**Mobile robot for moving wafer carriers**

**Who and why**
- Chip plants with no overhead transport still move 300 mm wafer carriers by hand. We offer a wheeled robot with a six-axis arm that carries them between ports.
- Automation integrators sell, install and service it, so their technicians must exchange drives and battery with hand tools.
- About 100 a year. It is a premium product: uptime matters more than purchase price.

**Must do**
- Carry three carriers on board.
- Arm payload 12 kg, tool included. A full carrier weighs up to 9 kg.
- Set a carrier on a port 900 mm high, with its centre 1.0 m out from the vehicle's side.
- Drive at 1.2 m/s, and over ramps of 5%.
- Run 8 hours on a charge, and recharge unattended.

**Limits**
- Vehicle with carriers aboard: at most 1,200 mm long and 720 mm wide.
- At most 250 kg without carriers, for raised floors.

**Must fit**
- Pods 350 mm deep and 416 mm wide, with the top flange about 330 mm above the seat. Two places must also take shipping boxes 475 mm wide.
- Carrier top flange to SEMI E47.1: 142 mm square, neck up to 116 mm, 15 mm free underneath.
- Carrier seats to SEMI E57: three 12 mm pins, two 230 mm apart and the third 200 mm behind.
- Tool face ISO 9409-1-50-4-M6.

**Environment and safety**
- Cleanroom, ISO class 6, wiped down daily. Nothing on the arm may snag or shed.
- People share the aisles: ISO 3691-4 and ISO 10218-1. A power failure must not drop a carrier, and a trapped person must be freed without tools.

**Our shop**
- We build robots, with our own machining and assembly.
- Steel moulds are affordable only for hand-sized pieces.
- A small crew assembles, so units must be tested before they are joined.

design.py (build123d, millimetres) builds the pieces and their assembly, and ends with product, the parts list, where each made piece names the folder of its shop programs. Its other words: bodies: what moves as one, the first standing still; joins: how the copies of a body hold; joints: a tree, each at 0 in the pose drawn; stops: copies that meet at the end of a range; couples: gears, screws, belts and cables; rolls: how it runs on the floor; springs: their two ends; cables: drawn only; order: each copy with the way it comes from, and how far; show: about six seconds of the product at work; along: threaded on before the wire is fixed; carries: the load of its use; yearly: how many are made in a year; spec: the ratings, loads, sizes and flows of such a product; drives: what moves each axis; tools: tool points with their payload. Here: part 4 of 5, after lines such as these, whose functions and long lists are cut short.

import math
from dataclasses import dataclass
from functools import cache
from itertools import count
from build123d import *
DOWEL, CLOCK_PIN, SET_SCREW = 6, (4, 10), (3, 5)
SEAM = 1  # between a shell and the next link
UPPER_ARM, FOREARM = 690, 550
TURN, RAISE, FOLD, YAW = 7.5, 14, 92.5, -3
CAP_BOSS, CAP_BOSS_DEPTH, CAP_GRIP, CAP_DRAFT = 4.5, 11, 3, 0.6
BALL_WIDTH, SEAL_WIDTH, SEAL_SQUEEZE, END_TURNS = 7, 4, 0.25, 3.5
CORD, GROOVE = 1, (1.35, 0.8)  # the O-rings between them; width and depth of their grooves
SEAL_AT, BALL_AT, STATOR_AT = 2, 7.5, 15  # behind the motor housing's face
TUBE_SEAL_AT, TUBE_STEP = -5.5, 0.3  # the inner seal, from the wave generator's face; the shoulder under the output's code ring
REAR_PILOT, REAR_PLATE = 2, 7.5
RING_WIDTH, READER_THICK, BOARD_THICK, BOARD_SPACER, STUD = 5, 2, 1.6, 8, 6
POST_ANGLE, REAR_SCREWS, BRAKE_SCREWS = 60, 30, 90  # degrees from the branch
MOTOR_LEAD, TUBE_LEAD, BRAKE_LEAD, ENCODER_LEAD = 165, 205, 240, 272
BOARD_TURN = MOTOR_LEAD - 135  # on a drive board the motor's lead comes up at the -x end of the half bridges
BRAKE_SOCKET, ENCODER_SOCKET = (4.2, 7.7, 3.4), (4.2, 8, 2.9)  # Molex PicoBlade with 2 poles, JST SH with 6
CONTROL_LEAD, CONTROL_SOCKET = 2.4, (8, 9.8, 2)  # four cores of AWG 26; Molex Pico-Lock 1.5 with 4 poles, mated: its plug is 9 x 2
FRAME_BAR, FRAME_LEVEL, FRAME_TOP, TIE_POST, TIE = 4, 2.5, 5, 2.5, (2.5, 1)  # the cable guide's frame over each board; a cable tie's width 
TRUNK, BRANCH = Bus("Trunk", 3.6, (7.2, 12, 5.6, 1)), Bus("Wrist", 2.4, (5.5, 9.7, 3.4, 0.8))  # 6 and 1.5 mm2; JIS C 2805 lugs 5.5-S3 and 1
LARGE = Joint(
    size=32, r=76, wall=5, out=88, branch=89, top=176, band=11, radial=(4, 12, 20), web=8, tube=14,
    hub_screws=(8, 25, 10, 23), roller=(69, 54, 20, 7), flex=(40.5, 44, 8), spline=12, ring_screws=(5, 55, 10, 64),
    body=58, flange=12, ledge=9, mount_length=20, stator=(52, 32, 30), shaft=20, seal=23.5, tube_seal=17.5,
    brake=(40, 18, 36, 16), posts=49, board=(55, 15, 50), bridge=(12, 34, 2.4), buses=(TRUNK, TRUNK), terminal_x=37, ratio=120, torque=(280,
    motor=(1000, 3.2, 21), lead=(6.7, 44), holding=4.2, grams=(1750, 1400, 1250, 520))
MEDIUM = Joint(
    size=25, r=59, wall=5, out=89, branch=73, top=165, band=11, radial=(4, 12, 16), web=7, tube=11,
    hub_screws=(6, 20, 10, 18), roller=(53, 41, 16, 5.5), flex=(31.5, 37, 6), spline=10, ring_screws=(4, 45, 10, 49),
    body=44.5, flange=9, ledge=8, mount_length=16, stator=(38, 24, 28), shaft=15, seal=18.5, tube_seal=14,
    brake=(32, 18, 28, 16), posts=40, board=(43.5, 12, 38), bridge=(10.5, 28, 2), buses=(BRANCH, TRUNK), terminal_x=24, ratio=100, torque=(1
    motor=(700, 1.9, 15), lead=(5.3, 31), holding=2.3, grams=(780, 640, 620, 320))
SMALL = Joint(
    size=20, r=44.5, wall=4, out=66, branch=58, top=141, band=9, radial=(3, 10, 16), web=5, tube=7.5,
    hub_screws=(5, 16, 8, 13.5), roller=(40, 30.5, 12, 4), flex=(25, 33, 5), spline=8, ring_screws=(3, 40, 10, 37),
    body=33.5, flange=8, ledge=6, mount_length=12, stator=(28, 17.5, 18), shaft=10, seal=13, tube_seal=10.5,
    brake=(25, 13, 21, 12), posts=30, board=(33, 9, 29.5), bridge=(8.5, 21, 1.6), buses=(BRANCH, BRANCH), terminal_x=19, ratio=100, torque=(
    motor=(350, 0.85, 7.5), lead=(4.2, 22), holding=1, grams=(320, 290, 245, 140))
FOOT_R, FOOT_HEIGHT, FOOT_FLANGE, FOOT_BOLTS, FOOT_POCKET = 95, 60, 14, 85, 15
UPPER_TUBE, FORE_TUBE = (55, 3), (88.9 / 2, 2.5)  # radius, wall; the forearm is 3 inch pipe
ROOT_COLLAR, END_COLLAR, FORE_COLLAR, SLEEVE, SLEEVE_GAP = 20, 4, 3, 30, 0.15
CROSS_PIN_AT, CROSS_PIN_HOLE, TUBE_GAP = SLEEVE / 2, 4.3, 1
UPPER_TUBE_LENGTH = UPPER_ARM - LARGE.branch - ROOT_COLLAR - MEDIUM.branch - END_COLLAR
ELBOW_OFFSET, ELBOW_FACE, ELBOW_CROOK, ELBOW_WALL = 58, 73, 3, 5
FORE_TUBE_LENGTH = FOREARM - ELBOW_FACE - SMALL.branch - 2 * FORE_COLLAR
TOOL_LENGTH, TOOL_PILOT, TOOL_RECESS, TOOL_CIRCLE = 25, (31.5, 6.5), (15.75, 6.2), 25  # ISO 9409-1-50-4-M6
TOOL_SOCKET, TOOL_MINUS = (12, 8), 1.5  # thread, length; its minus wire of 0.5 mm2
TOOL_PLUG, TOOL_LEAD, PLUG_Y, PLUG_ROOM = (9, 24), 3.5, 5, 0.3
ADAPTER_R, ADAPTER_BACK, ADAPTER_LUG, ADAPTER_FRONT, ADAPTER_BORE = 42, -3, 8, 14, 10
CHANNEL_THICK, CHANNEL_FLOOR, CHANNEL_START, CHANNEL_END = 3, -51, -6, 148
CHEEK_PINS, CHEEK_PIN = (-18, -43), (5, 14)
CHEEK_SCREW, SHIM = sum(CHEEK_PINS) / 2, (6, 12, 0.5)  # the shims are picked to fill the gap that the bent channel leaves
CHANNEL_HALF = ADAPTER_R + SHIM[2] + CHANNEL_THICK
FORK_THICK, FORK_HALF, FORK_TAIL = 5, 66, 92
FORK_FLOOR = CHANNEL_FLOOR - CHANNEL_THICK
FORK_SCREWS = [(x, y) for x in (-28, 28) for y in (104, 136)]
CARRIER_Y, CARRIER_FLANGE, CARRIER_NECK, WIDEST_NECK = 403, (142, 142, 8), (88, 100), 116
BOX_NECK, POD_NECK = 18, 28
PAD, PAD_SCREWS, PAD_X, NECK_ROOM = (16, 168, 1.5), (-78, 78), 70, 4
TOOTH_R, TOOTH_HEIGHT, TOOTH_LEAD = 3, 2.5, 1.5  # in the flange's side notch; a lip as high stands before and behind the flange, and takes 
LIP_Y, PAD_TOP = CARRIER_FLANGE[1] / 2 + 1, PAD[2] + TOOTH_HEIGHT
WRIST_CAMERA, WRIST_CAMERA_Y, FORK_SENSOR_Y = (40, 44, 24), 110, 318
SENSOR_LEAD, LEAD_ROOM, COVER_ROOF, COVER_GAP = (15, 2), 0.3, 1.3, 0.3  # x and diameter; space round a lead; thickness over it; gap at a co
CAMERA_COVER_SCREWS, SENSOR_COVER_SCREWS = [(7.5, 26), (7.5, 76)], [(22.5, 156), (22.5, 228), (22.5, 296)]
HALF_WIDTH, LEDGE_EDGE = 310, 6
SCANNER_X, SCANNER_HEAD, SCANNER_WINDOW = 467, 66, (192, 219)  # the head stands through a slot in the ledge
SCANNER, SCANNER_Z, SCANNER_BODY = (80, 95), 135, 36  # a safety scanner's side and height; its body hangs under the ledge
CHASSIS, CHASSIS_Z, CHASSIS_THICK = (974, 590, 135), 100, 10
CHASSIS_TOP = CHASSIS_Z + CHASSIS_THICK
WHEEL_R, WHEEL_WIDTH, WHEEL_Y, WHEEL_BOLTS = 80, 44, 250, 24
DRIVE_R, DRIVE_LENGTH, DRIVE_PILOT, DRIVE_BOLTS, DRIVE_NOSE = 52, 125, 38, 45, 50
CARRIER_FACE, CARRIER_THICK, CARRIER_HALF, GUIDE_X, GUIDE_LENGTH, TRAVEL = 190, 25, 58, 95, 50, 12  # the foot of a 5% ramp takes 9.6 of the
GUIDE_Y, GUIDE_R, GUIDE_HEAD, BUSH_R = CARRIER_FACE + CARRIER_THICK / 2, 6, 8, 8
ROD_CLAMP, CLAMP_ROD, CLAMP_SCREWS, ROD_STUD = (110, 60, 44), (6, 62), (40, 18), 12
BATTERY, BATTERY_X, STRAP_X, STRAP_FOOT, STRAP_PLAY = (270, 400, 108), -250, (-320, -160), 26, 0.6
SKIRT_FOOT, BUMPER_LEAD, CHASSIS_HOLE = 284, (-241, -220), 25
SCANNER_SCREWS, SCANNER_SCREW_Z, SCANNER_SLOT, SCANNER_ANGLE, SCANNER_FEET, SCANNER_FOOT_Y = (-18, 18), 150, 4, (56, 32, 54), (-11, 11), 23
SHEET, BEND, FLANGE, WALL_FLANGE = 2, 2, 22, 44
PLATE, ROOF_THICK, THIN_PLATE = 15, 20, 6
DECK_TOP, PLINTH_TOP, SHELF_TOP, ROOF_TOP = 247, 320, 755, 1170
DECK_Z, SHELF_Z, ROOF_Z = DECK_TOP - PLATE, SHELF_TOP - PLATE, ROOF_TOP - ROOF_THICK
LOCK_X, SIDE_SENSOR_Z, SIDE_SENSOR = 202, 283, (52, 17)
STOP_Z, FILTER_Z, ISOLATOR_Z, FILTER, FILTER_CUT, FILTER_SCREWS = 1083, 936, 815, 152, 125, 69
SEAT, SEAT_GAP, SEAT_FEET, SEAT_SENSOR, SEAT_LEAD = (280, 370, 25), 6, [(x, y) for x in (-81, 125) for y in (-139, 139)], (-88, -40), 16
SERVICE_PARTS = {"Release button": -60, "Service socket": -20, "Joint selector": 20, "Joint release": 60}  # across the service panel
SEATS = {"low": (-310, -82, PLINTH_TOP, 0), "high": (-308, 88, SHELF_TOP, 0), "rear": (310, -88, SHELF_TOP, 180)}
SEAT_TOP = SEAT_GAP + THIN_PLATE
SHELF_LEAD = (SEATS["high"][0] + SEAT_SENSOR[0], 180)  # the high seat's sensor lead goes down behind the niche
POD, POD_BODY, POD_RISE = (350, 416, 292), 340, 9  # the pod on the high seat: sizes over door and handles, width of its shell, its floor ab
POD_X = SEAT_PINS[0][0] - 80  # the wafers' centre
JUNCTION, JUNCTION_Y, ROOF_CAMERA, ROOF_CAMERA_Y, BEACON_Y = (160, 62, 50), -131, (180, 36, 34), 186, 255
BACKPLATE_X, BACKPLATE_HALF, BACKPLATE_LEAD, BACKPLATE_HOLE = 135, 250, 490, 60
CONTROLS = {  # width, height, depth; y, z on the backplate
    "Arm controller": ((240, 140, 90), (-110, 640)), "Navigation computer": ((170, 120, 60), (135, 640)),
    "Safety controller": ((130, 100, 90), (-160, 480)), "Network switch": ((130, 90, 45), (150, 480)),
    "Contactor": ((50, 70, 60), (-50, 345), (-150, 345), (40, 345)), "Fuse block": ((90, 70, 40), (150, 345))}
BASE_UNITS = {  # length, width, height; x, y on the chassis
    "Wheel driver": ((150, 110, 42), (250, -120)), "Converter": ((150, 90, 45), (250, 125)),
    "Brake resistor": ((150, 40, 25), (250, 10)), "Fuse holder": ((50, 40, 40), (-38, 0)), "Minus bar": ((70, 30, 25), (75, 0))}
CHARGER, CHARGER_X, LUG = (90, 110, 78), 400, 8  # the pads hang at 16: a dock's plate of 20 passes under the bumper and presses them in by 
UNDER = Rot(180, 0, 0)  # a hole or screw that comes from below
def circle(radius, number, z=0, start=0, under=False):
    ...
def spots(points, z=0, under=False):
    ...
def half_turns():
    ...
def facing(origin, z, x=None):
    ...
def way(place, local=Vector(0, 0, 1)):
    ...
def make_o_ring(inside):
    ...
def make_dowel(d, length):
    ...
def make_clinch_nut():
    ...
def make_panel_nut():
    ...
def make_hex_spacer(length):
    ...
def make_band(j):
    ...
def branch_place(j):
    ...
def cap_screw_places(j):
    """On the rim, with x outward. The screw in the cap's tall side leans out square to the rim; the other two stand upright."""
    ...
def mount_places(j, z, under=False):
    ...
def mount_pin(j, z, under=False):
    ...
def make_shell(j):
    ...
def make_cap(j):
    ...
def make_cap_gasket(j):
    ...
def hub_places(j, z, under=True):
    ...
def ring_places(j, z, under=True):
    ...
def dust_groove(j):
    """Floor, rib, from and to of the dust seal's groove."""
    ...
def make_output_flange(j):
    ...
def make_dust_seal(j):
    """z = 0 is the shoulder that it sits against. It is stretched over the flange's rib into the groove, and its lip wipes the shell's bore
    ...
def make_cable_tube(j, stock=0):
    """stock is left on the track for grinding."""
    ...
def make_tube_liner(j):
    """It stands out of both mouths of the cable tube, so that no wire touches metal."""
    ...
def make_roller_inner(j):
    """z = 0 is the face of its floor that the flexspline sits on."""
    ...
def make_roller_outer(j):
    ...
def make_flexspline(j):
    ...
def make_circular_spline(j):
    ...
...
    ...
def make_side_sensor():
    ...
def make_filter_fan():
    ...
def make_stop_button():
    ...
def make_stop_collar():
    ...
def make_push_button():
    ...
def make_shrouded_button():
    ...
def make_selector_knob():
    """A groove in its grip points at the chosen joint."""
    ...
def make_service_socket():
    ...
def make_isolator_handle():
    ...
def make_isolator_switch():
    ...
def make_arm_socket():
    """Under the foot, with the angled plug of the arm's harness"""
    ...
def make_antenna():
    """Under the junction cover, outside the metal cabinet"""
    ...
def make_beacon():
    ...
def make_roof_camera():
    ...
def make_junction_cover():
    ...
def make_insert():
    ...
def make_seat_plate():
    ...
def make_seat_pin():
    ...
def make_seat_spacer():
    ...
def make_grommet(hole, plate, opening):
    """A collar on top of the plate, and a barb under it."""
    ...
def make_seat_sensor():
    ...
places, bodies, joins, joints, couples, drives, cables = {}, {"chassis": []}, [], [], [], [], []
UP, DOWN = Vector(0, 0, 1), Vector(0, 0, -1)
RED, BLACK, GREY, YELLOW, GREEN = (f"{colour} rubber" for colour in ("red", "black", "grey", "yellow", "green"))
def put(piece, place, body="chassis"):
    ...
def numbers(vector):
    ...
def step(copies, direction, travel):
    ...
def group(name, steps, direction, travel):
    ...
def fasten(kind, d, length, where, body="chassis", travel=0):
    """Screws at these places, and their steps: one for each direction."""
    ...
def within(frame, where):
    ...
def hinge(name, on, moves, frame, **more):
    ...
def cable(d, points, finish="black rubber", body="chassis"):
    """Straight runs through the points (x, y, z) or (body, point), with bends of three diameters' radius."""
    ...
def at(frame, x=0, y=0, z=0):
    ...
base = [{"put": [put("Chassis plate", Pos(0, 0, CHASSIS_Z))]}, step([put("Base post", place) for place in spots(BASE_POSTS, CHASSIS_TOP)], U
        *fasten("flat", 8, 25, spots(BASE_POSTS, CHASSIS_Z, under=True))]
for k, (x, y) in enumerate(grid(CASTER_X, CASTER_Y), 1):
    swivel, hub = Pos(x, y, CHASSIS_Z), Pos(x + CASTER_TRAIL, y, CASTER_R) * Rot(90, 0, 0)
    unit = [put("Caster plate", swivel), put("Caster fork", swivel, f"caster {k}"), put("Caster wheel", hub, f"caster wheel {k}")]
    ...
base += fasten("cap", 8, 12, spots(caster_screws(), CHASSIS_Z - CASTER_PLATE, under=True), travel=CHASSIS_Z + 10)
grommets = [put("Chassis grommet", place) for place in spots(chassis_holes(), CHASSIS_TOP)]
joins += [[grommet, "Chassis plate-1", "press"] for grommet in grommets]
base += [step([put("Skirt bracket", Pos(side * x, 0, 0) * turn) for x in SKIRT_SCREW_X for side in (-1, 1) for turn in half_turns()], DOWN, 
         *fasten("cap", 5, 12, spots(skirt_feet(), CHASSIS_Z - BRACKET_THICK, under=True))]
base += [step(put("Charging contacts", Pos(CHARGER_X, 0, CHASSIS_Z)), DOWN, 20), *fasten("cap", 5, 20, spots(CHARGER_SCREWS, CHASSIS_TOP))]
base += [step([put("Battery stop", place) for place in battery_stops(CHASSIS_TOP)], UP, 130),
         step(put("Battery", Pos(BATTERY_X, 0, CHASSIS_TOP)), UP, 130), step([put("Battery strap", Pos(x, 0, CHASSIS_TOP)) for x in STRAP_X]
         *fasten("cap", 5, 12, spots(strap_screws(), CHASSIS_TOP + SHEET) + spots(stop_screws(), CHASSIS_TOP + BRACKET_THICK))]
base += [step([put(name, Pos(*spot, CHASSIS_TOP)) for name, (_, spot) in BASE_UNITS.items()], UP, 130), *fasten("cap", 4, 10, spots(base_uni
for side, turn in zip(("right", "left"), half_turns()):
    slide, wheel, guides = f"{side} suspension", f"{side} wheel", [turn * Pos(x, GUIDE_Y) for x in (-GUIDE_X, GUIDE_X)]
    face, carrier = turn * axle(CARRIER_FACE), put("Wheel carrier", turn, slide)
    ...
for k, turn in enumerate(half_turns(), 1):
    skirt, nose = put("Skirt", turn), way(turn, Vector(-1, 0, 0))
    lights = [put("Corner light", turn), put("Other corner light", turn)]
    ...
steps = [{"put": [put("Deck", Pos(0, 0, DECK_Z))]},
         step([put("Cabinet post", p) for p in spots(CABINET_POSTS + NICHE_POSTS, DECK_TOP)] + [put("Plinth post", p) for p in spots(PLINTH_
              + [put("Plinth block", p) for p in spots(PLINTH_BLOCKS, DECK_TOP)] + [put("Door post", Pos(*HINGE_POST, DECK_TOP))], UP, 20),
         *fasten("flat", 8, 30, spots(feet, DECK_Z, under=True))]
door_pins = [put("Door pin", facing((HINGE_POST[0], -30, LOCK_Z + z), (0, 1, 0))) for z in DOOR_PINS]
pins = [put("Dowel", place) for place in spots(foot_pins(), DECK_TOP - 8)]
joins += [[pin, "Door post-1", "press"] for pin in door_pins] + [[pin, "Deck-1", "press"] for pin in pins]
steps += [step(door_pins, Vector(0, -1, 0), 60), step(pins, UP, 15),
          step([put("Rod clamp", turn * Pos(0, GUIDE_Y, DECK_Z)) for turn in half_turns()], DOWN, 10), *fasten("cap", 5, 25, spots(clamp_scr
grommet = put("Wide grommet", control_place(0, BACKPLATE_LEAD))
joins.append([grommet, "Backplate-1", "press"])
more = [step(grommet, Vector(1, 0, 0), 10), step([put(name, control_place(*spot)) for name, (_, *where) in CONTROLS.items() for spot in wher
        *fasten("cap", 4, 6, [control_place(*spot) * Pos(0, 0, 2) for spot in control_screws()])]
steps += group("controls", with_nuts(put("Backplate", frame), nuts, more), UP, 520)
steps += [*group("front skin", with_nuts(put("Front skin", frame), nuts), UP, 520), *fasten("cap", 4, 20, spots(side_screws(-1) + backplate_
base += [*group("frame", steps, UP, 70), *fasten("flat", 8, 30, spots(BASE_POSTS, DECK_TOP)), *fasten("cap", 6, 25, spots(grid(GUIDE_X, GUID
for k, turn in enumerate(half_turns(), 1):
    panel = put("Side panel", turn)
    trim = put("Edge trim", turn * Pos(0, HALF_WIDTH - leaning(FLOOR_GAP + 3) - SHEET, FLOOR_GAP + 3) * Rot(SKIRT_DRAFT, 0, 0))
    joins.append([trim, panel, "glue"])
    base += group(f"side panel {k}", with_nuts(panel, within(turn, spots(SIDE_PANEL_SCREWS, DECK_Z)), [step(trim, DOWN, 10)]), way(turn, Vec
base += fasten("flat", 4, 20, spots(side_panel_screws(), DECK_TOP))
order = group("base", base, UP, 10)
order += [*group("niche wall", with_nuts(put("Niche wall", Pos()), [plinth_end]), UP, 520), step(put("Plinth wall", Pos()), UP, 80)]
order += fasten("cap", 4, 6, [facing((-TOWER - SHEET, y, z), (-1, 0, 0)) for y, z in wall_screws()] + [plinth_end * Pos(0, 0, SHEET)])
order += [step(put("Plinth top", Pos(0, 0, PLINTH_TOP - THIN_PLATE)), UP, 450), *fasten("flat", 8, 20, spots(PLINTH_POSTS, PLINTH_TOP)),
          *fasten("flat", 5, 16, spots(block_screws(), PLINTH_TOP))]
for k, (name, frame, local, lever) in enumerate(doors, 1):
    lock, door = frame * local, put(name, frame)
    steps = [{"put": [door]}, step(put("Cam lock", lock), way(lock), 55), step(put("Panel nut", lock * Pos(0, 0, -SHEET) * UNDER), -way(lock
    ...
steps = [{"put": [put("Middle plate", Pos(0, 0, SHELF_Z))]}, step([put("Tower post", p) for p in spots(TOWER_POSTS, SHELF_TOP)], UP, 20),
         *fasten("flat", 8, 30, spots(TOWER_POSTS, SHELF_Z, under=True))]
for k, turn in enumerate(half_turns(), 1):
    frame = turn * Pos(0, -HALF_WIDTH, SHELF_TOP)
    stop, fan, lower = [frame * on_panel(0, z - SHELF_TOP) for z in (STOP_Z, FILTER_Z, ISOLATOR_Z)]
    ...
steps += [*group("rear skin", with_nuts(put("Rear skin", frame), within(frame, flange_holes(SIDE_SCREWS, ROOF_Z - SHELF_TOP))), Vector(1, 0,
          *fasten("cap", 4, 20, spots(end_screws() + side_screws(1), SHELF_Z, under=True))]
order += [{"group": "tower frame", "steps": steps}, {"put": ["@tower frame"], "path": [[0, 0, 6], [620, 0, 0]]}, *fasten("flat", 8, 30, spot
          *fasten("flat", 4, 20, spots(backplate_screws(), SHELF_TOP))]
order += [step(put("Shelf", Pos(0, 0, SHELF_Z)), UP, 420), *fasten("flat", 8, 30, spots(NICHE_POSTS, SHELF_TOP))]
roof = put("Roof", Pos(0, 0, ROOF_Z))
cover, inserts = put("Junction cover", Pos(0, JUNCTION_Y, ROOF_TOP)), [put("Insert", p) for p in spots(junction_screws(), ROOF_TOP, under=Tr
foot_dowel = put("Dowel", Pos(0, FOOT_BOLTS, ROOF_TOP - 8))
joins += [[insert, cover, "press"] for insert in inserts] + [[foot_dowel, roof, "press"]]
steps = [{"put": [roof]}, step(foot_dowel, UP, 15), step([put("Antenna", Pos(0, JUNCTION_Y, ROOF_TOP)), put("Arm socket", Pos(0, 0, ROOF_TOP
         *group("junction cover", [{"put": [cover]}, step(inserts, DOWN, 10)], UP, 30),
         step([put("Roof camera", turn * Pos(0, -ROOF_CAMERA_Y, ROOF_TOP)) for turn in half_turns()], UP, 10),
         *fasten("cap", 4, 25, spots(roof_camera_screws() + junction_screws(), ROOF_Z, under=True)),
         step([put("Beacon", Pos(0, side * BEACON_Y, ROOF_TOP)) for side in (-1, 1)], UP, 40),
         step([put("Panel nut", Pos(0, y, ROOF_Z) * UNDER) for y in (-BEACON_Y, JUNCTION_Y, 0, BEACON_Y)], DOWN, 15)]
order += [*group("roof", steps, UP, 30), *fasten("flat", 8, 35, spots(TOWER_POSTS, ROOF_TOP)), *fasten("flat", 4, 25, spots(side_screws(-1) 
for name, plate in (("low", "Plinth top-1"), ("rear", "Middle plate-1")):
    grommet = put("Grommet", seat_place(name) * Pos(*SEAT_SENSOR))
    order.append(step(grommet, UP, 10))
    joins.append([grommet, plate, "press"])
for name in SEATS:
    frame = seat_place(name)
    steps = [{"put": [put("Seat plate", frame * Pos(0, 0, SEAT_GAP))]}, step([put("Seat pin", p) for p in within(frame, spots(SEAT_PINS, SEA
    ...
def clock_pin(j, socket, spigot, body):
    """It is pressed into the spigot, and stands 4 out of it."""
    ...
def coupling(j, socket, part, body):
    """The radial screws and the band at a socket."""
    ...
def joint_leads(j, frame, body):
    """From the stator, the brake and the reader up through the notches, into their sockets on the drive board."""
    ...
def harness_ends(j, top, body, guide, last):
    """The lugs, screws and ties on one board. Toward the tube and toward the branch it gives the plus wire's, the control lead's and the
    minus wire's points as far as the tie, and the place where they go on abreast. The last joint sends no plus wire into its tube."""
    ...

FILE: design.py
def cartridge(axis, j, frame, socket, body, other):
    """One joint: its shell stands at frame and moves with body; its output sits in socket and moves with other."""
    rotor, back, out = f"{axis} rotor", way(frame), socket * Pos(0, 0, SEAM)
    fixed = lambda piece, z: put(f"{piece} {j.size}", frame * Pos(0, 0, z), body)
    turning = lambda piece, z: put(f"{piece} {j.size}", frame * Pos(0, 0, z), rotor)
    driven = lambda piece, z: put(f"{piece} {j.size}", out * Pos(0, 0, z), other)
    stack_z, rear_ball_z, cord = j.motor_z + STATOR_AT + END_TURNS, j.rear_z - REAR_PILOT, GROOVE[1] / 2
    housing, stator, seal = fixed("Motor housing", j.motor_z), fixed("Stator", stack_z), fixed("Shaft seal", j.motor_z + SEAL_AT)
    pin = put("Pin", frame * mount_pin(j, j.ledge_z - CLOCK_PIN[1] / 2)[0], body)
    shaft, magnets = turning("Rotor shaft", j.motor_z), turning("Magnet ring", stack_z)
    balls = [[fixed("Ball bearing outer", z), turning("Ball bearing inner", z)] for z in (j.motor_z + BALL_AT, rear_ball_z)]
    wave, tube_seal, flex = turning("Wave generator", j.spline_z), turning("Tube seal", j.spline_z + TUBE_SEAL_AT), driven("Flexspline", j.flex_z)
    flange, tube, liner, wiper = driven("Output flange", 0), driven("Cable tube", 0), driven("Tube liner", 0), driven("Dust seal", dust_groove(j)[2])
    rear, sleeve = fixed("Rear flange", j.rear_z), put(SLEEVE_OF[j], frame * lead_place(j, j.rear_z), body)
    brake, disc = fixed("Brake", j.brake_z), turning("Brake disc", j.brake_z)
    reader, support, board = fixed("Encoder reader", j.reader_z), fixed("Support ring", j.reader_z), put(BOARD_OF[j], frame * Pos(0, 0, j.board_z) * Rot(0, 0, BOARD_TURN), body)
    top = frame * Pos(0, 0, j.board_z + BOARD_THICK)
    sockets = [*[put("Board terminal", top * Pos(x, y), body) for x, y in j.terminals],
               put("Control socket", top * Rot(0, 0, TUBE_LEAD) * Pos(j.control_x[0], 0), body), put("Control socket", top * Pos(j.control_x[1] - CONTROL_SOCKET[0], 0), body),
               put(f"Motor socket {j.size}", top * Rot(0, 0, BOARD_TURN) * Pos(-j.motor_socket[0] / 2, j.bridge[1]), body),
               put("Brake socket", top * Rot(0, 0, BRAKE_LEAD) * Pos(j.signal_x - BRAKE_SOCKET[0], 0), body),
               put("Encoder socket", top * Rot(0, 0, ENCODER_LEAD) * Pos(j.signal_x - ENCODER_SOCKET[0], 0), body)]
    spacers = lambda length, z: step([put(f"Hex spacer M3x{length}", p, body) for p in within(frame, circle(j.posts, 3, z, POST_ANGLE))], back, STUD + 2)

    def code_ring(piece, place, seat, owner):
        return [step(put(f"{piece} {j.size}", place, owner), back, 15), *fasten("set", *SET_SCREW, [place * set_place(seat + SET_SCREW[1])], owner, 12)]

    (motor_seat, _), (output_seat, _) = code_radii(j)
    spline = [{"put": [fixed("Circular spline", j.spline_z)]}, step(fixed("O-ring", j.spline_z + cord), -back, 5), step(fixed("O-ring", j.motor_z - cord), back, 5)]
    roller = [{"put": [fixed("Roller bearing outer", j.flex_z), driven("Roller bearing inner", j.flex_z)]}, step(fixed("O-ring", j.case_z - cord), back, 5)]
    steps = [{"put": [housing]}, step(pin, back, 10), step(seal, -back, 10), step(stator, back, j.motor_length),
             *group(rotor, [{"put": [shaft]}, step(magnets, back, 80), step(balls[0], -back, 35), step(balls[1], back, 50)], back, j.motor_length + 15),
             step(fixed("Bearing shim", rear_ball_z + BALL_WIDTH), back, 40), step(rear, back, 40), step(sleeve, back, 12),
             *fasten("cap", 3, 12, within(frame, circle(j.rear_screws, 3, j.brake_z, REAR_SCREWS)), body),
             *group(f"{axis} wave generator", [{"put": [wave]}, step(tube_seal, -back, 8)], -back, 15), *group(f"{axis} spline", spline, -back, 25),
             step(fixed("Gear case", j.case_z), -back, 15), step(flex, -back, j.flex[1]), *group(f"{axis} bearing", roller, -back, 30),
             *fasten("cap", *j.ring_screws[:2], within(frame, ring_places(j, j.flex_z)), body),
             *group(f"{axis} output", [{"put": [flange]}, step(tube, back, 20), step(wiper, back, j.tube_end), clock_pin(j, socket, flange, other)], -back, j.tube_end + 5),
             *fasten("cap", *j.hub_screws[:2], within(out, hub_places(j, j.hub_seat)), other),
             spacers(j.spacer, j.brake_z), step([brake, disc], back, 40),
             *fasten("cap", 3, j.brake[3], within(frame, circle(j.brake[2], 3, j.brake_z + brake_seat(j), BRAKE_SCREWS)), body),
             *code_ring("Motor encoder ring", frame * Pos(0, 0, j.reader_z - RING_WIDTH - 1), motor_seat, rotor),
             *group(f"{axis} reader", [{"put": [reader]}, step(support, back, 5)], back, 12),
             *code_ring("Output encoder ring", out * Pos(0, 0, j.tube_end - RING_WIDTH), output_seat, other),
             step(liner, back, j.tube_end + 5), spacers(BOARD_SPACER, j.reader_z + READER_THICK), *group(f"{axis} board", [{"put": [board]}, step(sockets, back, 5)], back, 8),
             *fasten("cap", 3, 6, within(top, circle(j.posts, 1, 0, POST_ANGLE + 120)), body)]
    shell, gasket, guide = fixed("Shell", 0), fixed("Cap gasket", 0), put(f"Cable guide {j.size}", top, body)
    steps = [*group(f"{axis} cartridge", steps, back, 10), step(shell, back, j.top),
             *fasten("cap", j.ring_screws[0], j.mount_length, within(frame, mount_places(j, j.ledge_z + j.ledge)), body), step(guide, back, 20),
             *fasten("cap", 3, 12, [top * circle(j.posts, 1, FRAME_TOP, side * POST_ANGLE)[0] for side in (-1, 1)], body)]
    by_tube, by_branch = harness_ends(j, top, body, guide, last=axis == "J6")
    by_tube[1].append((other, out * Pos(0, 0, j.web)))
    by_branch[1].append((body, frame * Pos(j.riser, 0, j.out)))
    caps.extend([step(gasket, back, 80), step(fixed("Cap", 0), back, 80), *fasten("cap", 3, 8, [frame * p * Pos(0, 0, CAP_GRIP) for p in cap_screw_places(j)], body, 50)])
    joins.extend([[stator, housing, "glue"], [seal, housing, "press"], [pin, housing, "press"], [magnets, shaft, "glue"], [wave, shaft, "press"], [tube_seal, wave, "press"],
                  [tube, flange, "glue"], [liner, tube, "press"], [wiper, flange, "press"], [gasket, shell, "glue"],
                  [support, reader, "press"], [sleeve, rear, "press"], *[[inner, shaft, "press"] for _, inner in balls],
                  *[[plug, board, "solder"] for plug in sockets]])
    parent, child = (other, body) if axis in ("J1", "J2") else (body, other)
    hinge(axis, parent, child, frame * Pos(0, 0, j.flex_z + j.roller[2] / 2), range=RANGES[axis])
    hinge(rotor, body, rotor, frame * Pos(0, 0, stack_z))
    couples.append({"follows": rotor, "drive": axis, "ratio": j.ratio if child == body else -j.ratio, "between": [wave, flex], "unit": True})
    drives.append({"joint": axis, "by": [stator, magnets], "rated": j.torque[0], "peak": j.torque[1], "speed": j.speed, "brake": True})
    joint_leads(j, frame, body)
    return steps, shell, by_tube, by_branch


caps = []  # the harness's lugs and ties, and over them the gaskets and caps, go on last

BOARD_OF = {LARGE: "Large drive board", MEDIUM: "Elbow drive board", SMALL: "Small drive board"}
SLEEVE_OF = {LARGE: "Large lead sleeve", MEDIUM: "Elbow lead sleeve", SMALL: "Small lead sleeve"}
RANGES = {"J1": [-360 - TURN, 360 - TURN], "J2": [-360 - RAISE, 360 - RAISE], "J3": [FOLD - 165, FOLD + 165], "J4": [-360, 360], "J5": [-360 - YAW, 360 - YAW], "J6": [-360, 360]}
aside, ahead = Vector(1, 0, 0).rotate(Axis.Z, TURN), Vector(0, -1, 0).rotate(Axis.Z, TURN)
sloping = lambda angle: ahead * math.cos(math.radians(angle)) + UP * math.sin(math.radians(angle))
upper, fore, pointing = sloping(RAISE), sloping(RAISE - FOLD), ahead.rotate(Axis.Z, YAW)
foot_top = Pos(0, 0, ROOF_TOP + FOOT_HEIGHT)
j1 = facing(at(foot_top, z=SEAM), UP, -aside)
j2 = facing(at(j1, LARGE.branch + SEAM, 0, LARGE.out), -aside, upper)
j3 = facing(at(j2, UPPER_ARM, 0, LARGE.out - MEDIUM.out), -aside, -upper)
elbow = facing(at(j3, z=-SEAM), aside, fore)
j4 = facing(at(elbow, FOREARM, 0, ELBOW_OFFSET - SMALL.out), aside, -fore)
j5 = facing(at(j4, z=-SEAM - SMALL.branch) + DOWN * SMALL.out, UP, aside)
j6 = facing(at(j5, z=-SEAM - SMALL.branch) + pointing * SMALL.out, -pointing, UP)
tool_socket = j6 * Pos(0, 0, -SEAM)
tool = facing(at(tool_socket, z=-TOOL_LENGTH), UP, pointing.cross(UP))
sockets = {name: frame * branch_place(j) for name, frame, j in (("J1", j1, LARGE), ("J2", j2, LARGE), ("J3", j3, MEDIUM), ("J4", j4, SMALL), ("J5", j5, SMALL), ("J6", j6, SMALL))}
elbow_in, elbow_out = [elbow * place for _, place in ELBOW_SOCKETS]


def link(name, tube, size, length, body, first, last, collar):
    """A tube with a fitting bonded and pinned into each end; first, last: the fitting, its joint's size and its socket."""
    ends, start = [put(piece, socket, body) for piece, _, socket in (first, last)], first[2] * Pos(0, 0, collar)
    middle = put(tube, start, body)
    steps = [{"put": [middle]}]
    for end, (_, j, socket), z in zip(ends, (first, last), (CROSS_PIN_AT, length - CROSS_PIN_AT)):
        pins = {put("Pin", place, body): way(place) for place in within(start, cross_pins(size[0] - CLOCK_PIN[1] - 0.1, z))}
        joins.extend([[end, middle, "glue"], *[[pin, end, "press"] for pin in pins]])
        steps += [step(end, -way(socket), SLEEVE + 5), *[step(pin, out, CLOCK_PIN[1] + 2) for pin, out in pins.items()], clock_pin(j, socket, end, body)]
    return group(name, steps, way(first[2]), 20)


foot = put("Foot", Pos(0, 0, ROOF_TOP))
order += [step(foot, UP, 20), *fasten("cap", 10, 30, foot_bolts(ROOF_TOP + FOOT_FLANGE))]
steps, shell_1, tube_1, branch_1 = cartridge("J1", LARGE, j1, foot_top, "turret", "chassis")
order += [*group("J1", steps, UP, 20), *coupling(LARGE, foot_top, foot, "chassis")]
steps, shell_2, tube_2, branch_2 = cartridge("J2", LARGE, j2, sockets["J1"], "upper arm", "turret")
order += [*group("J2", steps, -aside, 20), *coupling(LARGE, sockets["J1"], shell_1, "turret")]
order += [*link("upper arm", "Upper arm tube", UPPER_TUBE, UPPER_TUBE_LENGTH, "upper arm", ("Shoulder fitting", LARGE, sockets["J2"]), ("Elbow fitting", MEDIUM, sockets["J3"]), ROOT_COLLAR),
          *coupling(LARGE, sockets["J2"], shell_2, "upper arm")]
steps, shell_3, tube_3, branch_3 = cartridge("J3", MEDIUM, j3, elbow_in, "upper arm", "forearm")
order += [*group("J3", steps, upper, 20), *coupling(MEDIUM, sockets["J3"], shell_3, "upper arm")]
bend = put("Elbow", elbow, "forearm")
order += [step(bend, aside, 20), *coupling(MEDIUM, elbow_in, bend, "forearm")]
order += [*link("forearm", "Forearm tube", FORE_TUBE, FORE_TUBE_LENGTH, "forearm", ("Forearm fitting", SMALL, elbow_out), ("Forearm fitting", SMALL, sockets["J4"]), FORE_COLLAR),
          *coupling(SMALL, elbow_out, bend, "forearm")]
steps, shell_4, tube_4, branch_4 = cartridge("J4", SMALL, j4, sockets["J5"], "forearm", "wrist")
order += [*group("J4", steps, fore, 20), *coupling(SMALL, sockets["J4"], shell_4, "forearm")]
steps, shell_5, tube_5, branch_5 = cartridge("J5", SMALL, j5, sockets["J6"], "wrist", "hand")
order += [*group("J5", steps, -aside, 20), *coupling(SMALL, sockets["J5"], shell_5, "wrist")]
steps, shell_6, tube_6, branch_6 = cartridge("J6", SMALL, j6, tool_socket, "hand", "fork")
order += [*group("J6", steps, DOWN, 20), *coupling(SMALL, sockets["J6"], shell_6, "hand")]
tool_flange, tool_dowel = put("Tool flange", tool_socket, "fork"), put("Dowel", tool_socket * Pos(TOOL_CIRCLE, 0, -TOOL_LENGTH - 8), "fork")
joins.append([tool_dowel, tool_flange, "press"])
outlet = tool_socket * tool_socket_place()
order += [step(tool_flange, pointing, 20), *coupling(SMALL, tool_socket, tool_flange, "fork"), step(tool_dowel, pointing, 12),
          step(put("Tool socket", outlet, "fork"), pointing, 20), *caps]

# The fork and the carriers
fork_under = FORK_FLOOR - FORK_THICK
steps = [{"put": [put("Fork channel", tool, "fork")]}, step(put("Fork", tool, "fork"), DOWN, 35),
         *fasten("button", 5, 16, within(tool, spots(FORK_SCREWS, fork_under, under=True)), "fork"),
         step([put("Lock nut", place, "fork") for place in within(tool, spots(FORK_SCREWS, CHANNEL_FLOOR))], UP, 12),
         step(put("Wrist camera", tool * Pos(0, WRIST_CAMERA_Y, CHANNEL_FLOOR), "fork"), UP, 20), step(put("Fork sensor", tool * Pos(SENSOR_LEAD[0], FORK_SENSOR_Y, FORK_FLOOR), "fork"), UP, 20),
         *fasten("button", 3, 12, within(tool, spots(camera_screws(), fork_under, under=True)), "fork"),
         *fasten("flat", 3, 10, [tool * Pos(SENSOR_LEAD[0], FORK_SENSOR_Y, fork_under) * UNDER], "fork"),
         step([put("Fork pad", tool * Pos(0, CARRIER_Y, FORK_FLOOR) * turn * Pos(PAD_X, 0), "fork") for turn in half_turns()], UP, 10),
         *fasten("flat", 3, 8, within(tool, spots(pad_screws(), FORK_FLOOR + PAD_TOP)), "fork")]
shims = [put("Shim", place, "fork") for place in within(tool, on_cheeks(ADAPTER_R, CHEEK_SCREW))]
pins = {put("Cheek pin", place, "fork"): way(place) for place in within(tool, on_cheeks(CHANNEL_HALF, *CHEEK_PINS))}
joins += [[pin, part, "press"] for pin in pins for part in ("Fork adapter-1", "Fork channel-1")]
steps = [{"put": [put("Fork adapter", tool, "fork")]}, *group("blade", steps, DOWN, 50), step(shims, -pointing, 20),
         *[step(pin, out, CHEEK_PIN[1] + 2) for pin, out in pins.items()], *fasten("button", 6, 12, within(tool, on_cheeks(CHANNEL_HALF, CHEEK_SCREW)), "fork")]
order += [*group("fork", steps, pointing, 15), *fasten("cap", 6, 16, within(tool, adapter_bolts(ADAPTER_FRONT - 7)), "fork")]
covers = [put(piece, tool, "fork") for piece in ("Camera lead cover", "Sensor lead cover")]
order += [step(covers, UP, 20), *fasten("flat", 3, 8, within(tool, spots(CAMERA_COVER_SCREWS, cover_top(TOOL_LEAD))), "fork"),
          *fasten("flat", 3, 10, within(tool, spots(SENSOR_COVER_SCREWS, cover_top(SENSOR_LEAD[1]))), "fork")]
held, seated = tool * Pos(0, CARRIER_Y, FORK_FLOOR + PAD[2]), seat_place("high") * Pos(0, 0, SEAT_TOP + POD_RISE)
box = [put(piece, held, "fork") for piece in ("Box flange", "Shipping box", "Box cassette")]
pod = [put("Pod", seated), put("Pod cassette", seated), put("Pod flange", seated * Pos(POD_X, 0, POD[2] + POD_NECK))]
joins += [[box[0], f"Fork pad-{k}", "rests"] for k in (1, 2)] + [[pod[0], f"Seat pin-{k}", "rests"] for k in (4, 5, 6)]
order += [step(pod, UP, 40), {"put": box, "path": [numbers(UP * (TOOTH_HEIGHT + 1)), numbers(pointing * 260)]}]

# Supply and signals
#   48 V, 50 Ah, 100 A peak: battery -> 80 A fuse beside its post -> isolator -> two safety contactors in series -> 40 A fuses -> arm controller and wheel driver (2 x 20 A).
#   Battery, wheel driver, arm controller, converter, charging contacts and charging socket each have their own lead to the minus bar. It is safety extra-low voltage, so nothing is earthed.
#   Charge, 40 A: contacts -> third contactor -> 50 A fuse -> isolator. The computer reads the battery over CAN, and closes that contactor only at the dock.
#   Charge by hand, 10 A: socket on the service panel -> 15 A fuse -> isolator. It needs neither 24 V nor the computer, so it also wakes a pack that has shut itself off.
#   24 V, 20 A: converter, fed from the isolator through a 15 A fuse -> safety controller, computer, switch, fans, lamps and sensors, and the logic of the arm controller,
#   the wheel driver, all drive boards, their encoders and the wrist camera. No stop drops it; at switching off, each joint's count of whole turns is stored, with its brake shut.
#   Enable, 48 V: isolator -> 5 A fuse -> safety controller -> one output to the gate drivers and brakes of the joints, another to those of the wheel driver.
#   Arm: the arm controller limits the bus to 35 A. To J3 it runs in 6 mm2 ETFE wire; a 15 A fuse on J3's board guards the wrist's 1.5 mm2. The lugs of two lengths share a terminal.
#   A four-core lead beside it carries 24 V, the enable rail and the CAN pair; minus, 24 V and CAN go on to the tool socket and the wrist camera, which feeds the fork sensor.
#   The arm controller fuses this lead's 24 V and enable cores at 2 A each. It and the wrist camera end the CAN pair with 120 ohm.
#   Each length is tied to a cable guide at both ends, and twists between them in a lined tube; the slack that the twist takes up is left out
#   Each drive board feeds its motor (three wires; 33, 22 and 13 A at peak torque), its brake (yellow) and its encoder reader (grey).
#   Wheels: the wheel driver feeds each drive's motor, brake and encoder through one hybrid cable, and each rod clamp; it dumps braking energy in the resistor.
#   Stop buttons, scanners, side sensors, bumpers and the wheels' speed reach the safety controller on two channels; it watches the joints' encoders over the network.
#   A scanner or a side sensor halts the drives and keeps them at a monitored standstill, from which the job goes on. A stop button, a bumper or a move during that standstill
#   drops the contactors and both enable outputs after 0.5 s: no gate can then switch, and every brake closes, whatever a turning motor feeds into the bus.
#   The release button, while it is held, gives back the wheels' output alone: their brakes open, and the rod clamps and the arm stay locked.
#   To free a person, the knob chooses one joint and the shrouded button is held: that joint's board alone opens its brake, in pulses of half a degree, against shorted windings.
#   With a carrier on the fork the controller keeps to 0.08 m/s, 0.25 g and 1.5 m of reach, and the base stands still. It drives only with the arm folded in.
#   The computer takes the roof cameras; the switch takes the scanners' data and the antenna, and its inputs and outputs the lamps, fans, seat sensors and the charge contactor.
#   Both fans blow into the tower; the air passes the controls and leaves downward, through the deck and under the skirt.
UNDER_DECK, BATTERY_POSTS = DECK_Z - 6, Vector(BATTERY_X + BATTERY[0] / 2 + 12, 0, CHASSIS_TOP + 70)
taken, lanes, clock = {}, count(238, 1.8), count(0, 30)


def next_terminal(key, width, d):
    """Place of the next free terminal along a unit's strip."""
    taken[key] = taken.get(key, 0) + d + 1
    return width / 2 - 10 - taken[key] + d / 2


def terminal(name, d, copy=0):
    """Out of a unit on the backplate or on the chassis, as far as the first bend."""
    if name in BASE_UNITS:
        size, (x, y) = BASE_UNITS[name]
        start = Vector(x + next_terminal(name, size[0], d), y - size[1] / 2 - 4, CHASSIS_TOP + 22)
        return [start, start + UP * 48]
    size, *where = CONTROLS[name]
    start = Vector(BACKPLATE_X + SHEET + 16, where[copy][0] + next_terminal((name, copy), size[0], d), where[copy][1] - size[1] / 2 - 8)
    return [start, start + DOWN * (3.1 * d + 1)]


def feed(d, points, name, finish, copy=0, lane=None):
    """On from the last point to a lane in the rear cabinet, and from there into a unit on the backplate."""
    end, last, x = terminal(name, d, copy), points[-1], lane or next(lanes)
    x = last.X if abs(x - last.X) < 7 * d else x
    across_to = [Vector(x, last.Y, last.Z)] if x != last.X else []
    cable(d, [*points, *across_to, Vector(x, end[1].Y, end[1].Z), *end[::-1]], finish)


def from_chassis(unit, d, name, finish, copy=0):
    start = terminal(unit, d)
    feed(d, start, name, finish, copy, start[0].X)


def from_tower(d, points, name, finish, copy=0):
    """Down the tower and through the hole in the backplate."""
    slot = Vector(BACKPLATE_X - 60, 0, BACKPLATE_LEAD) + Vector(0, 18, 0).rotate(Axis.X, next(clock))
    feed(d, [*points, Vector(points[-1].X, points[-1].Y, SHELF_Z - 90), slot], name, finish, copy)


def from_skirt(d, points, y, name, finish):
    """Up to the deck, and along under it at y."""
    top = Vector(points[-1].X, points[-1].Y, UNDER_DECK)
    feed(d, [*points, top, *[Vector(top.X, y, top.Z)] * (abs(y - top.Y) > 1)], name, finish)


# Power
plus, minus = BATTERY_POSTS - (0, 20, 0), BATTERY_POSTS + (0, 20, 0)
isolator = [[Vector(x, SHEET + 62 - HALF_WIDTH, ISOLATOR_Z), Vector(x, -205, ISOLATOR_Z)] for x in (-12, 12)]
fused, unfused = terminal("Fuse holder", 8), terminal("Fuse holder", 8)
cable(8, [plus, *unfused[::-1]], RED)
cable(8, [*isolator[0], isolator[0][1] + DOWN * 120, fused[1] + UP * 120, fused[0]], RED)
from_tower(8, isolator[1], "Contactor", RED)
feed(8, terminal("Contactor", 8), "Contactor", RED, 1)
for k in (0, 1):
    feed(8, terminal("Contactor", 8, k), "Fuse block", RED)
feed(6, terminal("Fuse block", 6), "Arm controller", RED)
from_chassis("Wheel driver", 6, "Fuse block", RED)
from_chassis("Converter", 4, "Fuse block", RED)
charge = [[Vector(CHARGER_X, y, CHASSIS_Z - 3), Vector(CHARGER_X, y, BATTERY_POSTS.Z)] for y in (4.2, -4.2)]
feed(8, charge[0], "Contactor", RED, 2, lane=CHARGER_X - 60)
feed(8, terminal("Contactor", 8, 2), "Fuse block", RED)
cable(8, charge[1] + terminal("Minus bar", 8)[::-1], BLACK)
feed(6, terminal("Minus bar", 6), "Arm controller", BLACK)
for name, d in (("Wheel driver", 6), ("Converter", 4)):
    cable(d, terminal(name, d) + terminal("Minus bar", d)[::-1], BLACK)
cable(8, [minus, *terminal("Minus bar", 8)[::-1]], BLACK)
cable(5, terminal("Wheel driver", 5) + terminal("Brake resistor", 5)[::-1], BLACK)
for side, turn in zip(("right", "left"), half_turns()):
    gland, end = at(turn, 0, CARRIER_FACE - DRIVE_LENGTH + 15, WHEEL_R + 40), terminal("Wheel driver", 7)
    cable(7, [(f"{side} suspension", gland), Vector(0, gland.Y, end[1].Z), *end[::-1]], "orange rubber")
    gland, end = at(turn, 0, GUIDE_Y - ROD_CLAMP[1] / 2, DECK_Z - 24), terminal("Wheel driver", 3)
    cable(3, [gland, Vector(0, end[1].Y / 2, gland.Z), Vector(end[1].X, end[1].Y, gland.Z), end[0]], YELLOW)
for name in ("Fuse block", "Arm controller"):
    feed(3, terminal(name, 3), "Safety controller", RED)
from_chassis("Wheel driver", 3, "Safety controller", RED)
for name in ("Safety controller", "Navigation computer", "Network switch", "Arm controller"):
    from_chassis("Converter", 4, name, GREY)
cable(4, terminal("Converter", 4) + terminal("Wheel driver", 4)[::-1], GREY)

# Signals
from_chassis("Wheel driver", 4, "Navigation computer", GREEN)
feed(4, [BATTERY_POSTS], "Navigation computer", GREEN)
feed(3, terminal("Network switch", 3), "Contactor", GREY, 2)
from_chassis("Wheel driver", 3, "Safety controller", YELLOW)
for name in ("Arm controller", "Navigation computer", "Safety controller"):
    feed(4, terminal(name, 4), "Network switch", GREEN)
for k, turn in enumerate(half_turns()):
    side, button, back = 1 - 2 * k, turn * button_place(), SCANNER[0] / 2 - SCANNER_X
    feed(3, terminal("Safety controller", 3), "Contactor", YELLOW, k)
    for y, name, colour in ((-20, "Safety controller", YELLOW), (20, "Network switch", GREEN)):
        from_skirt(4, [at(turn, x, y, SCANNER_SCREW_Z + 5) for x in (back, back + 20)], y * side, name, colour)
    from_skirt(3, [at(turn * bumper_lead()), at(turn, *BUMPER_LEAD, bumper_lead().position.Z)], -160 * side, "Safety controller", YELLOW)
    from_skirt(3, [at(button, z=-24), at(button, z=-40)], -150 * side, "Safety controller", YELLOW)
    for light in within(turn, light_leads()):
        from_skirt(4, [light.position, at(light, z=-32), at(light, z=-32) + way(turn, Vector(75, 0, 0))], math.copysign(166, light.position.Y), "Network switch", GREY)
    from_skirt(3, [at(turn, 0, 16 - HALF_WIDTH, SIDE_SENSOR_Z), at(turn, 0, -130, SIDE_SENSOR_Z)], -130 * side, "Safety controller", YELLOW)
    from_tower(4, [at(turn, 0, 46.5 - HALF_WIDTH, STOP_Z), at(turn, 0, -232, STOP_Z)], "Safety controller", YELLOW)
    from_tower(4, [at(turn, 50, 52 - HALF_WIDTH, FILTER_Z + 50), at(turn, 50, -225, FILTER_Z + 50)], "Network switch", GREY)
    from_tower(3, [at(turn, 0, -BEACON_Y, ROOF_Z - 10), at(turn, 0, -BEACON_Y, ROOF_Z - 30), at(turn, -30, -215, ROOF_Z - 30)], "Network switch", GREY)
    from_tower(5, [at(turn, 0, -ROOF_CAMERA_Y, ROOF_TOP)], "Navigation computer", GREEN)
for name, depth, d, goal, colour in (("Service socket", 30, 4, "Network switch", GREEN), ("Joint selector", 48, 4, "Safety controller", YELLOW),
                                     ("Release button", 24, 3, "Safety controller", YELLOW), ("Joint release", 24, 3, "Safety controller", YELLOW)):
    place, inward = service[name], 0.45 * SERVICE_PARTS[name]
    from_tower(d, [at(place, z=-depth), at(place, z=-depth - 8), at(place, -inward, 0, -depth - 38), at(place, -inward, 0, -108)], goal, colour)
from_tower(3, [Vector(0, JUNCTION_Y, ROOF_Z - 10)], "Network switch", BLACK)
low, high, rear = [at(seat_place(name), *SEAT_SENSOR, SEAT_TOP) for name in SEATS]
from_skirt(3, [low, low + DOWN * 50, low + (100, 0, -50)], low.Y, "Network switch", GREY)
from_skirt(3, [high, high + DOWN * 9.5, Vector(*SHELF_LEAD, high.Z - 9.5)], 140, "Network switch", GREY)
feed(3, [rear, rear + DOWN * 70], "Network switch", GREY, lane=rear.X - 40)

# The charging socket's two leads, 2.5 mm2
poles, stud = [[at(service["Charging socket"], x, 0, -depth) for depth in (30, 108)] for x in (4, -4)], terminal("Minus bar", 4)
from_tower(4, poles[0], "Fuse block", RED)
cable(4, [*poles[1], poles[1][1] + DOWN * 120, stud[1] + UP * 120, stud[0]], BLACK)


# The arm's harness, from board to board
def harness(bus, start, middle, finish):
    """Three wires between two ends; they lie abreast along each place's y, and make what half turn they need in the longest run."""
    route = start[1] + middle + finish[1][::-1]
    sides = [way(place, Vector(0, bus.apart, 0)) for _, place in route]
    runs = [b.position - a.position for (_, a), (_, b) in zip(route, route[1:])]
    longest = max(range(len(runs)), key=lambda k: runs[k].length)
    for k, before in [(k + 1, k) for k in range(longest)] + [(k - 1, k) for k in range(len(runs), longest + 1, -1)]:
        sides[k] *= -1 if sides[k].dot(sides[before]) < 0 else 1
    points = [(body, place.position) for body, place in route]
    if sides[longest].dot(sides[longest + 1]) < 0:
        points.insert(longest + 1, (points[longest][0], points[longest][1] + runs[longest] / 2))
        sides.insert(longest + 1, runs[longest].normalized().cross(sides[longest]))
    for shift, d, colour, first, last in zip((-1, 0, 1), (bus.wire, CONTROL_LEAD, bus.wire), (RED, GREY, BLACK), start[0], finish[0]):
        cable(d, [*first, *[(body, point + side * shift) for (body, point), side in zip(points, sides)], *last[::-1]], colour)


def bight(body, socket, length):
    """The slack in a link's tube, which lets the next joint be wired before it is seated."""
    return [(body, socket * Pos(x, 0, z)) for x, z in ((0, 60), (28, 0.35 * length), (-28, 0.65 * length), (0, length - 40))]


end = terminal("Arm controller", 10)
cable(10, [*end, Vector(300, end[1].Y, end[1].Z), Vector(300, 0, BACKPLATE_LEAD - 30), Vector(200, 0, BACKPLATE_LEAD), Vector(0, 0, BACKPLATE_LEAD), Vector(0, 0, ROOF_Z - 10)])
harness(TRUNK, ([[], [], []], [("chassis", Pos(x, 0, ROOF_TOP + z)) for x, z in ((15, 8), (52, 8), (52, 34), (0, 34))]), [], tube_1)
harness(TRUNK, branch_1, [], tube_2)
harness(TRUNK, branch_2, bight("upper arm", sockets["J2"], UPPER_TUBE_LENGTH), branch_3)
harness(BRANCH, tube_3, [("forearm", elbow * Pos(0, 0, ELBOW_OFFSET)), *bight("forearm", elbow_out, FORE_TUBE_LENGTH)], branch_4)
harness(BRANCH, tube_4, [], branch_5)
harness(BRANCH, tube_5, [], branch_6)
(_, control, minus), ((body, below), _) = tube_6
cable(CONTROL_LEAD, [*control, (body, below.position), ("fork", at(outlet, z=-TOOL_SOCKET[1]))], GREY)
cable(TOOL_MINUS, [*minus, (body, at(below, y=BRANCH.apart)), ("fork", at(outlet, 0, -BRANCH.apart, -TOOL_SOCKET[1]))], BLACK)
level, half = lead_level(TOOL_LEAD), WRIST_CAMERA[1] / 2
cable(TOOL_LEAD, [at(tool, 0, y, z) for y, z in ((PLUG_Y, -TOOL_PLUG[1]), (PLUG_Y, level), (WRIST_CAMERA_Y - half, level))], GREY, "fork")
cable(SENSOR_LEAD[1], [at(tool, SENSOR_LEAD[0], y, lead_level(SENSOR_LEAD[1])) for y in (WRIST_CAMERA_Y + half, FORK_SENSOR_Y - 12)], body="fork")

if __name__ == "__main__":
    assembly = Compound(children=[
        *[place * make_chassis_plate() for place in places["Chassis plate"]],  # Chassis plate
        *[place * make_base_post() for place in places["Base post"]],  # Base post
        *[place * make_caster_plate() for place in places["Caster plate"]],  # Caster plate
        *[place * make_caster_fork() for place in places["Caster fork"]],  # Caster fork
        *[place * make_caster_wheel() for place in places["Caster wheel"]],  # Caster wheel
        *[place * make_scanner_bracket() for place in places["Scanner bracket"]],  # Scanner bracket
        *[place * make_charging_contacts() for place in places["Charging contacts"]],  # Charging contacts
        *[place * make_battery_stop() for place in places["Battery stop"]],  # Battery stop
        *[place * make_battery() for place in places["Battery"]],  # Battery
        *[place * make_battery_strap() for place in places["Battery strap"]],  # Battery strap
        *[place * make_unit(BASE_UNITS["Wheel driver"][0]) for place in places["Wheel driver"]],  # Wheel driver
        *[place * make_unit(BASE_UNITS["Converter"][0]) for place in places["Converter"]],  # Converter
        *[place * make_unit(BASE_UNITS["Brake resistor"][0]) for place in places["Brake resistor"]],  # Brake resistor
        *[place * make_wheel_carrier() for place in places["Wheel carrier"]],  # Wheel carrier
        *[place * make_guide_bush() for place in places["Guide bush"]],  # Guide bush
        *[place * make_wheel_drive() for place in places["Wheel drive"]],  # Wheel drive
        *[place * make_wheel_drive_output() for place in places["Wheel drive output"]],  # Wheel drive output
        *[place * make_wheel() for place in places["Wheel"]],  # Wheel
        *[place * make_guide_post() for place in places["Guide post"]],  # Guide post
        *[place * make_wheel_spring() for place in places["Wheel spring"]],  # Wheel spring
        *[place * make_clamp_rod() for place in places["Clamp rod"]],  # Clamp rod
        *[place * make_rod_clamp() for place in places["Rod clamp"]],  # Rod clamp
        *[place * make_skirt() for place in places["Skirt"]],  # Skirt
        *[place * make_corner_light() for place in places["Corner light"]],  # Corner light
        *[place * make_other_corner_light() for place in places["Other corner light"]],  # Other corner light
        *[place * make_push_button() for place in places["Push button"]],  # Push button
        *[place * make_panel_nut() for place in places["Panel nut"]],  # Panel nut
        *[place * make_bumper() for place in places["Bumper"]],  # Bumper
        *[place * make_bumper_rail() for place in places["Bumper rail"]],  # Bumper rail
        *[place * make_gusset() for place in places["Gusset"]],  # Gusset
        *[place * make_grommet(CHASSIS_HOLE, CHASSIS_THICK, 18) for place in places["Chassis grommet"]],  # Chassis grommet
        *[place * make_skirt_bracket() for place in places["Skirt bracket"]],  # Skirt bracket
        *[place * make_scanner() for place in places["Scanner"]],  # Scanner
        *[place * make_scanner_window() for place in places["Scanner window"]],  # Scanner window
        *[place * make_deck() for place in places["Deck"]],  # Deck
        *[place * make_cabinet_post() for place in places["Cabinet post"]],  # Cabinet post
        *[place * make_plinth_post() for place in places["Plinth post"]],  # Plinth post
        *[place * make_plinth_block() for place in places["Plinth block"]],  # Plinth block
        *[place * make_door_post() for place in places["Door post"]],  # Door post
        *[place * make_dowel(DOWEL, 60) for place in places["Door pin"]],  # Door pin
        *[place * make_side_panel() for place in places["Side panel"]],  # Side panel
        *[place * make_edge_trim() for place in places["Edge trim"]],  # Edge trim
        *[place * make_clinch_nut() for place in places["Clinch nut"]],  # Clinch nut
        *[place * make_grommet(BACKPLATE_HOLE, SHEET, 54) for place in places["Wide grommet"]],  # Wide grommet
        *[place * make_unit(CONTROLS["Arm controller"][0]) for place in places["Arm controller"]],  # Arm controller
        *[place * make_unit(CONTROLS["Navigation computer"][0]) for place in places["Navigation computer"]],  # Navigation computer
        *[place * make_unit(CONTROLS["Safety controller"][0]) for place in places["Safety controller"]],  # Safety controller
        *[place * make_unit(CONTROLS["Network switch"][0]) for place in places["Network switch"]],  # Network switch
        *[place * make_unit(CONTROLS["Contactor"][0]) for place in places["Contactor"]],  # Contactor
        *[place * make_unit(BASE_UNITS["Fuse holder"][0]) for place in places["Fuse holder"]],  # Fuse holder
        *[place * make_unit(BASE_UNITS["Minus bar"][0]) for place in places["Minus bar"]],  # Minus bar
        *[place * make_unit(CONTROLS["Fuse block"][0]) for place in places["Fuse block"]],  # Fuse block
        *[place * make_backplate() for place in places["Backplate"]],  # Backplate
        *[place * make_front_skin() for place in places["Front skin"]],  # Front skin

        *[place * make_niche_wall() for place in places["Niche wall"]],  # Niche wall
        *[place * make_plinth_wall() for place in places["Plinth wall"]],  # Plinth wall
        *[place * make_plinth_top() for place in places["Plinth top"]],  # Plinth top
        *[place * make_tower_door() for place in places["Tower door"]],  # Tower door
        *[place * make_cam_lock() for place in places["Cam lock"]],  # Cam lock
        *[place * make_side_sensor() for place in places["Side sensor"]],  # Side sensor
        *[place * make_long_cam() for place in places["Long cam"]],  # Long cam
        *[place * make_rear_door() for place in places["Rear door"]],  # Rear door
        *[place * make_short_cam() for place in places["Short cam"]],  # Short cam
        *[place * make_middle_plate() for place in places["Middle plate"]],  # Middle plate
        *[place * make_tower_post() for place in places["Tower post"]],  # Tower post
        *[place * make_stop_collar() for place in places["Stop collar"]],  # Stop collar
        *[place * make_stop_button() for place in places["Stop button"]],  # Stop button
        *[place * make_filter_fan() for place in places["Filter fan"]],  # Filter fan
        *[place * make_isolator_handle() for place in places["Isolator handle"]],  # Isolator handle
        *[place * make_isolator_switch() for place in places["Isolator switch"]],  # Isolator switch
        *[place * make_control_panel() for place in places["Control panel"]],  # Control panel
        *[place * make_service_socket() for place in places["Service socket"]],  # Service socket
        *[place * make_service_socket() for place in places["Charging socket"]],  # Charging socket
        *[place * make_push_button() for place in places["Release button"]],  # Release button
        *[place * make_selector_knob() for place in places["Joint selector"]],  # Joint selector
        *[place * make_shrouded_button() for place in places["Joint release"]],  # Joint release
        *[place * make_service_panel() for place in places["Service panel"]],  # Service panel
        *[place * make_shelf() for place in places["Shelf"]],  # Shelf
        *[place * make_rear_skin() for place in places["Rear skin"]],  # Rear skin
        *[place * make_roof() for place in places["Roof"]],  # Roof
        *[place * make_junction_cover() for place in places["Junction cover"]],  # Junction cover
        *[place * make_insert() for place in places["Insert"]],  # Insert
        *[place * make_dowel(DOWEL, 16) for place in places["Dowel"]],  # Dowel
        *[place * make_roof_camera() for place in places["Roof camera"]],  # Roof camera
        *[place * make_beacon() for place in places["Beacon"]],  # Beacon
        *[place * make_antenna() for place in places["Antenna"]],  # Antenna
        *[place * make_arm_socket() for place in places["Arm socket"]],  # Arm socket
        *[place * make_grommet(SEAT_LEAD, THIN_PLATE, 4) for place in places["Grommet"]],  # Grommet
        *[place * make_seat_plate() for place in places["Seat plate"]],  # Seat plate
        *[place * make_seat_pin() for place in places["Seat pin"]],  # Seat pin
        *[place * make_seat_sensor() for place in places["Seat sensor"]],  # Seat sensor
        *[place * make_seat_spacer() for place in places["Seat spacer"]],  # Seat spacer
        *[place * make_foot() for place in places["Foot"]],  # Foot
        *[place * make_motor_housing(LARGE) for place in places["Motor housing 32"]],  # Motor housing 32
        *[place * make_stator(LARGE) for place in places["Stator 32"]],  # Stator 32
        *[place * make_shaft_seal(LARGE.shaft, LARGE.seal) for place in places["Shaft seal 32"]],  # Shaft seal 32
        *[place * make_shaft_seal(LARGE.tube, LARGE.tube_seal) for place in places["Tube seal 32"]],  # Tube seal 32
        *[place * make_o_ring(LARGE.gear_pilot + 0.5) for place in places["O-ring 32"]],  # O-ring 32
        *[place * make_socket(LARGE.motor_socket) for place in places["Motor socket 32"]],  # Motor socket 32
        *[place * make_rotor_shaft(LARGE) for place in places["Rotor shaft 32"]],  # Rotor shaft 32
        *[place * make_magnet_ring(LARGE) for place in places["Magnet ring 32"]],  # Magnet ring 32
        *[place * make_ball_outer(LARGE) for place in places["Ball bearing outer 32"]],  # Ball bearing outer 32
        *[place * make_ball_inner(LARGE) for place in places["Ball bearing inner 32"]],  # Ball bearing inner 32
        *[place * make_wave_generator(LARGE) for place in places["Wave generator 32"]],  # Wave generator 32
        *[place * make_flexspline(LARGE) for place in places["Flexspline 32"]],  # Flexspline 32
        *[place * make_output_flange(LARGE) for place in places["Output flange 32"]],  # Output flange 32
        *[place * make_cable_tube(LARGE) for place in places["Cable tube 32"]],  # Cable tube 32
        *[place * make_tube_liner(LARGE) for place in places["Tube liner 32"]],  # Tube liner 32
        *[place * make_dust_seal(LARGE) for place in places["Dust seal 32"]],  # Dust seal 32
        *[place * make_rear_flange(LARGE) for place in places["Rear flange 32"]],  # Rear flange 32
        *[place * make_lead_sleeve(LARGE) for place in places["Large lead sleeve"]],  # Large lead sleeve
        *[place * make_brake(LARGE) for place in places["Brake 32"]],  # Brake 32
        *[place * make_brake_disc(LARGE) for place in places["Brake disc 32"]],  # Brake disc 32
        *[place * make_code_ring(*code_radii(LARGE)[0]) for place in places["Motor encoder ring 32"]],  # Motor encoder ring 32
        *[place * make_code_ring(*code_radii(LARGE)[1]) for place in places["Output encoder ring 32"]],  # Output encoder ring 32
        *[place * make_encoder_reader(LARGE) for place in places["Encoder reader 32"]],  # Encoder reader 32
        *[place * make_support_ring(LARGE) for place in places["Support ring 32"]],  # Support ring 32
        *[place * make_drive_board(LARGE) for place in places["Large drive board"]],  # Large drive board
        *[place * make_board_terminal() for place in places["Board terminal"]],  # Board terminal
        *[place * make_socket(CONTROL_SOCKET) for place in places["Control socket"]],  # Control socket
        *[place * make_lug(TRUNK) for place in places["Trunk lug"]],  # Trunk lug
        *[place * make_lug(BRANCH) for place in places["Wrist lug"]],  # Wrist lug
        *[place * make_cable_tie(TRUNK) for place in places["Trunk tie"]],  # Trunk tie
        *[place * make_cable_tie(BRANCH) for place in places["Wrist tie"]],  # Wrist tie
        *[place * make_socket(BRAKE_SOCKET) for place in places["Brake socket"]],  # Brake socket
        *[place * make_socket(ENCODER_SOCKET) for place in places["Encoder socket"]],  # Encoder socket
        *[place * make_dowel(*CLOCK_PIN) for place in places["Pin"]],  # Pin
        *[place * make_bearing_shim(LARGE) for place in places["Bearing shim 32"]],  # Bearing shim 32
        *[place * make_circular_spline(LARGE) for place in places["Circular spline 32"]],  # Circular spline 32
        *[place * make_gear_case(LARGE) for place in places["Gear case 32"]],  # Gear case 32
        *[place * make_roller_outer(LARGE) for place in places["Roller bearing outer 32"]],  # Roller bearing outer 32
        *[place * make_roller_inner(LARGE) for place in places["Roller bearing inner 32"]],  # Roller bearing inner 32
        *[place * make_hex_spacer(25) for place in places["Hex spacer M3x25"]],  # Hex spacer M3x25
        *[place * make_hex_spacer(8) for place in places["Hex spacer M3x8"]],  # Hex spacer M3x8
        *[place * make_shell(LARGE) for place in places["Shell 32"]],  # Shell 32
        *[place * make_cap(LARGE) for place in places["Cap 32"]],  # Cap 32
        *[place * make_cap_gasket(LARGE) for place in places["Cap gasket 32"]],  # Cap gasket 32
        *[place * make_cable_guide(LARGE) for place in places["Cable guide 32"]],  # Cable guide 32
        *[place * make_band(LARGE) for place in places["Band 32"]],  # Band 32
        *[place * make_shoulder_fitting() for place in places["Shoulder fitting"]],  # Shoulder fitting
        *[place * make_elbow_fitting() for place in places["Elbow fitting"]],  # Elbow fitting
        *[place * make_upper_arm_tube() for place in places["Upper arm tube"]],  # Upper arm tube
        *[place * make_motor_housing(MEDIUM) for place in places["Motor housing 25"]],  # Motor housing 25
        *[place * make_stator(MEDIUM) for place in places["Stator 25"]],  # Stator 25
        *[place * make_shaft_seal(MEDIUM.shaft, MEDIUM.seal) for place in places["Shaft seal 25"]],  # Shaft seal 25
        *[place * make_shaft_seal(MEDIUM.tube, MEDIUM.tube_seal) for place in places["Tube seal 25"]],  # Tube seal 25
        *[place * make_o_ring(MEDIUM.gear_pilot + 0.5) for place in places["O-ring 25"]],  # O-ring 25
        *[place * make_socket(MEDIUM.motor_socket) for place in places["Motor socket 25"]],  # Motor socket 25
        *[place * make_rotor_shaft(MEDIUM) for place in places["Rotor shaft 25"]],  # Rotor shaft 25
        *[place * make_magnet_ring(MEDIUM) for place in places["Magnet ring 25"]],  # Magnet ring 25
        *[place * make_ball_outer(MEDIUM) for place in places["Ball bearing outer 25"]],  # Ball bearing outer 25
        *[place * make_ball_inner(MEDIUM) for place in places["Ball bearing inner 25"]],  # Ball bearing inner 25
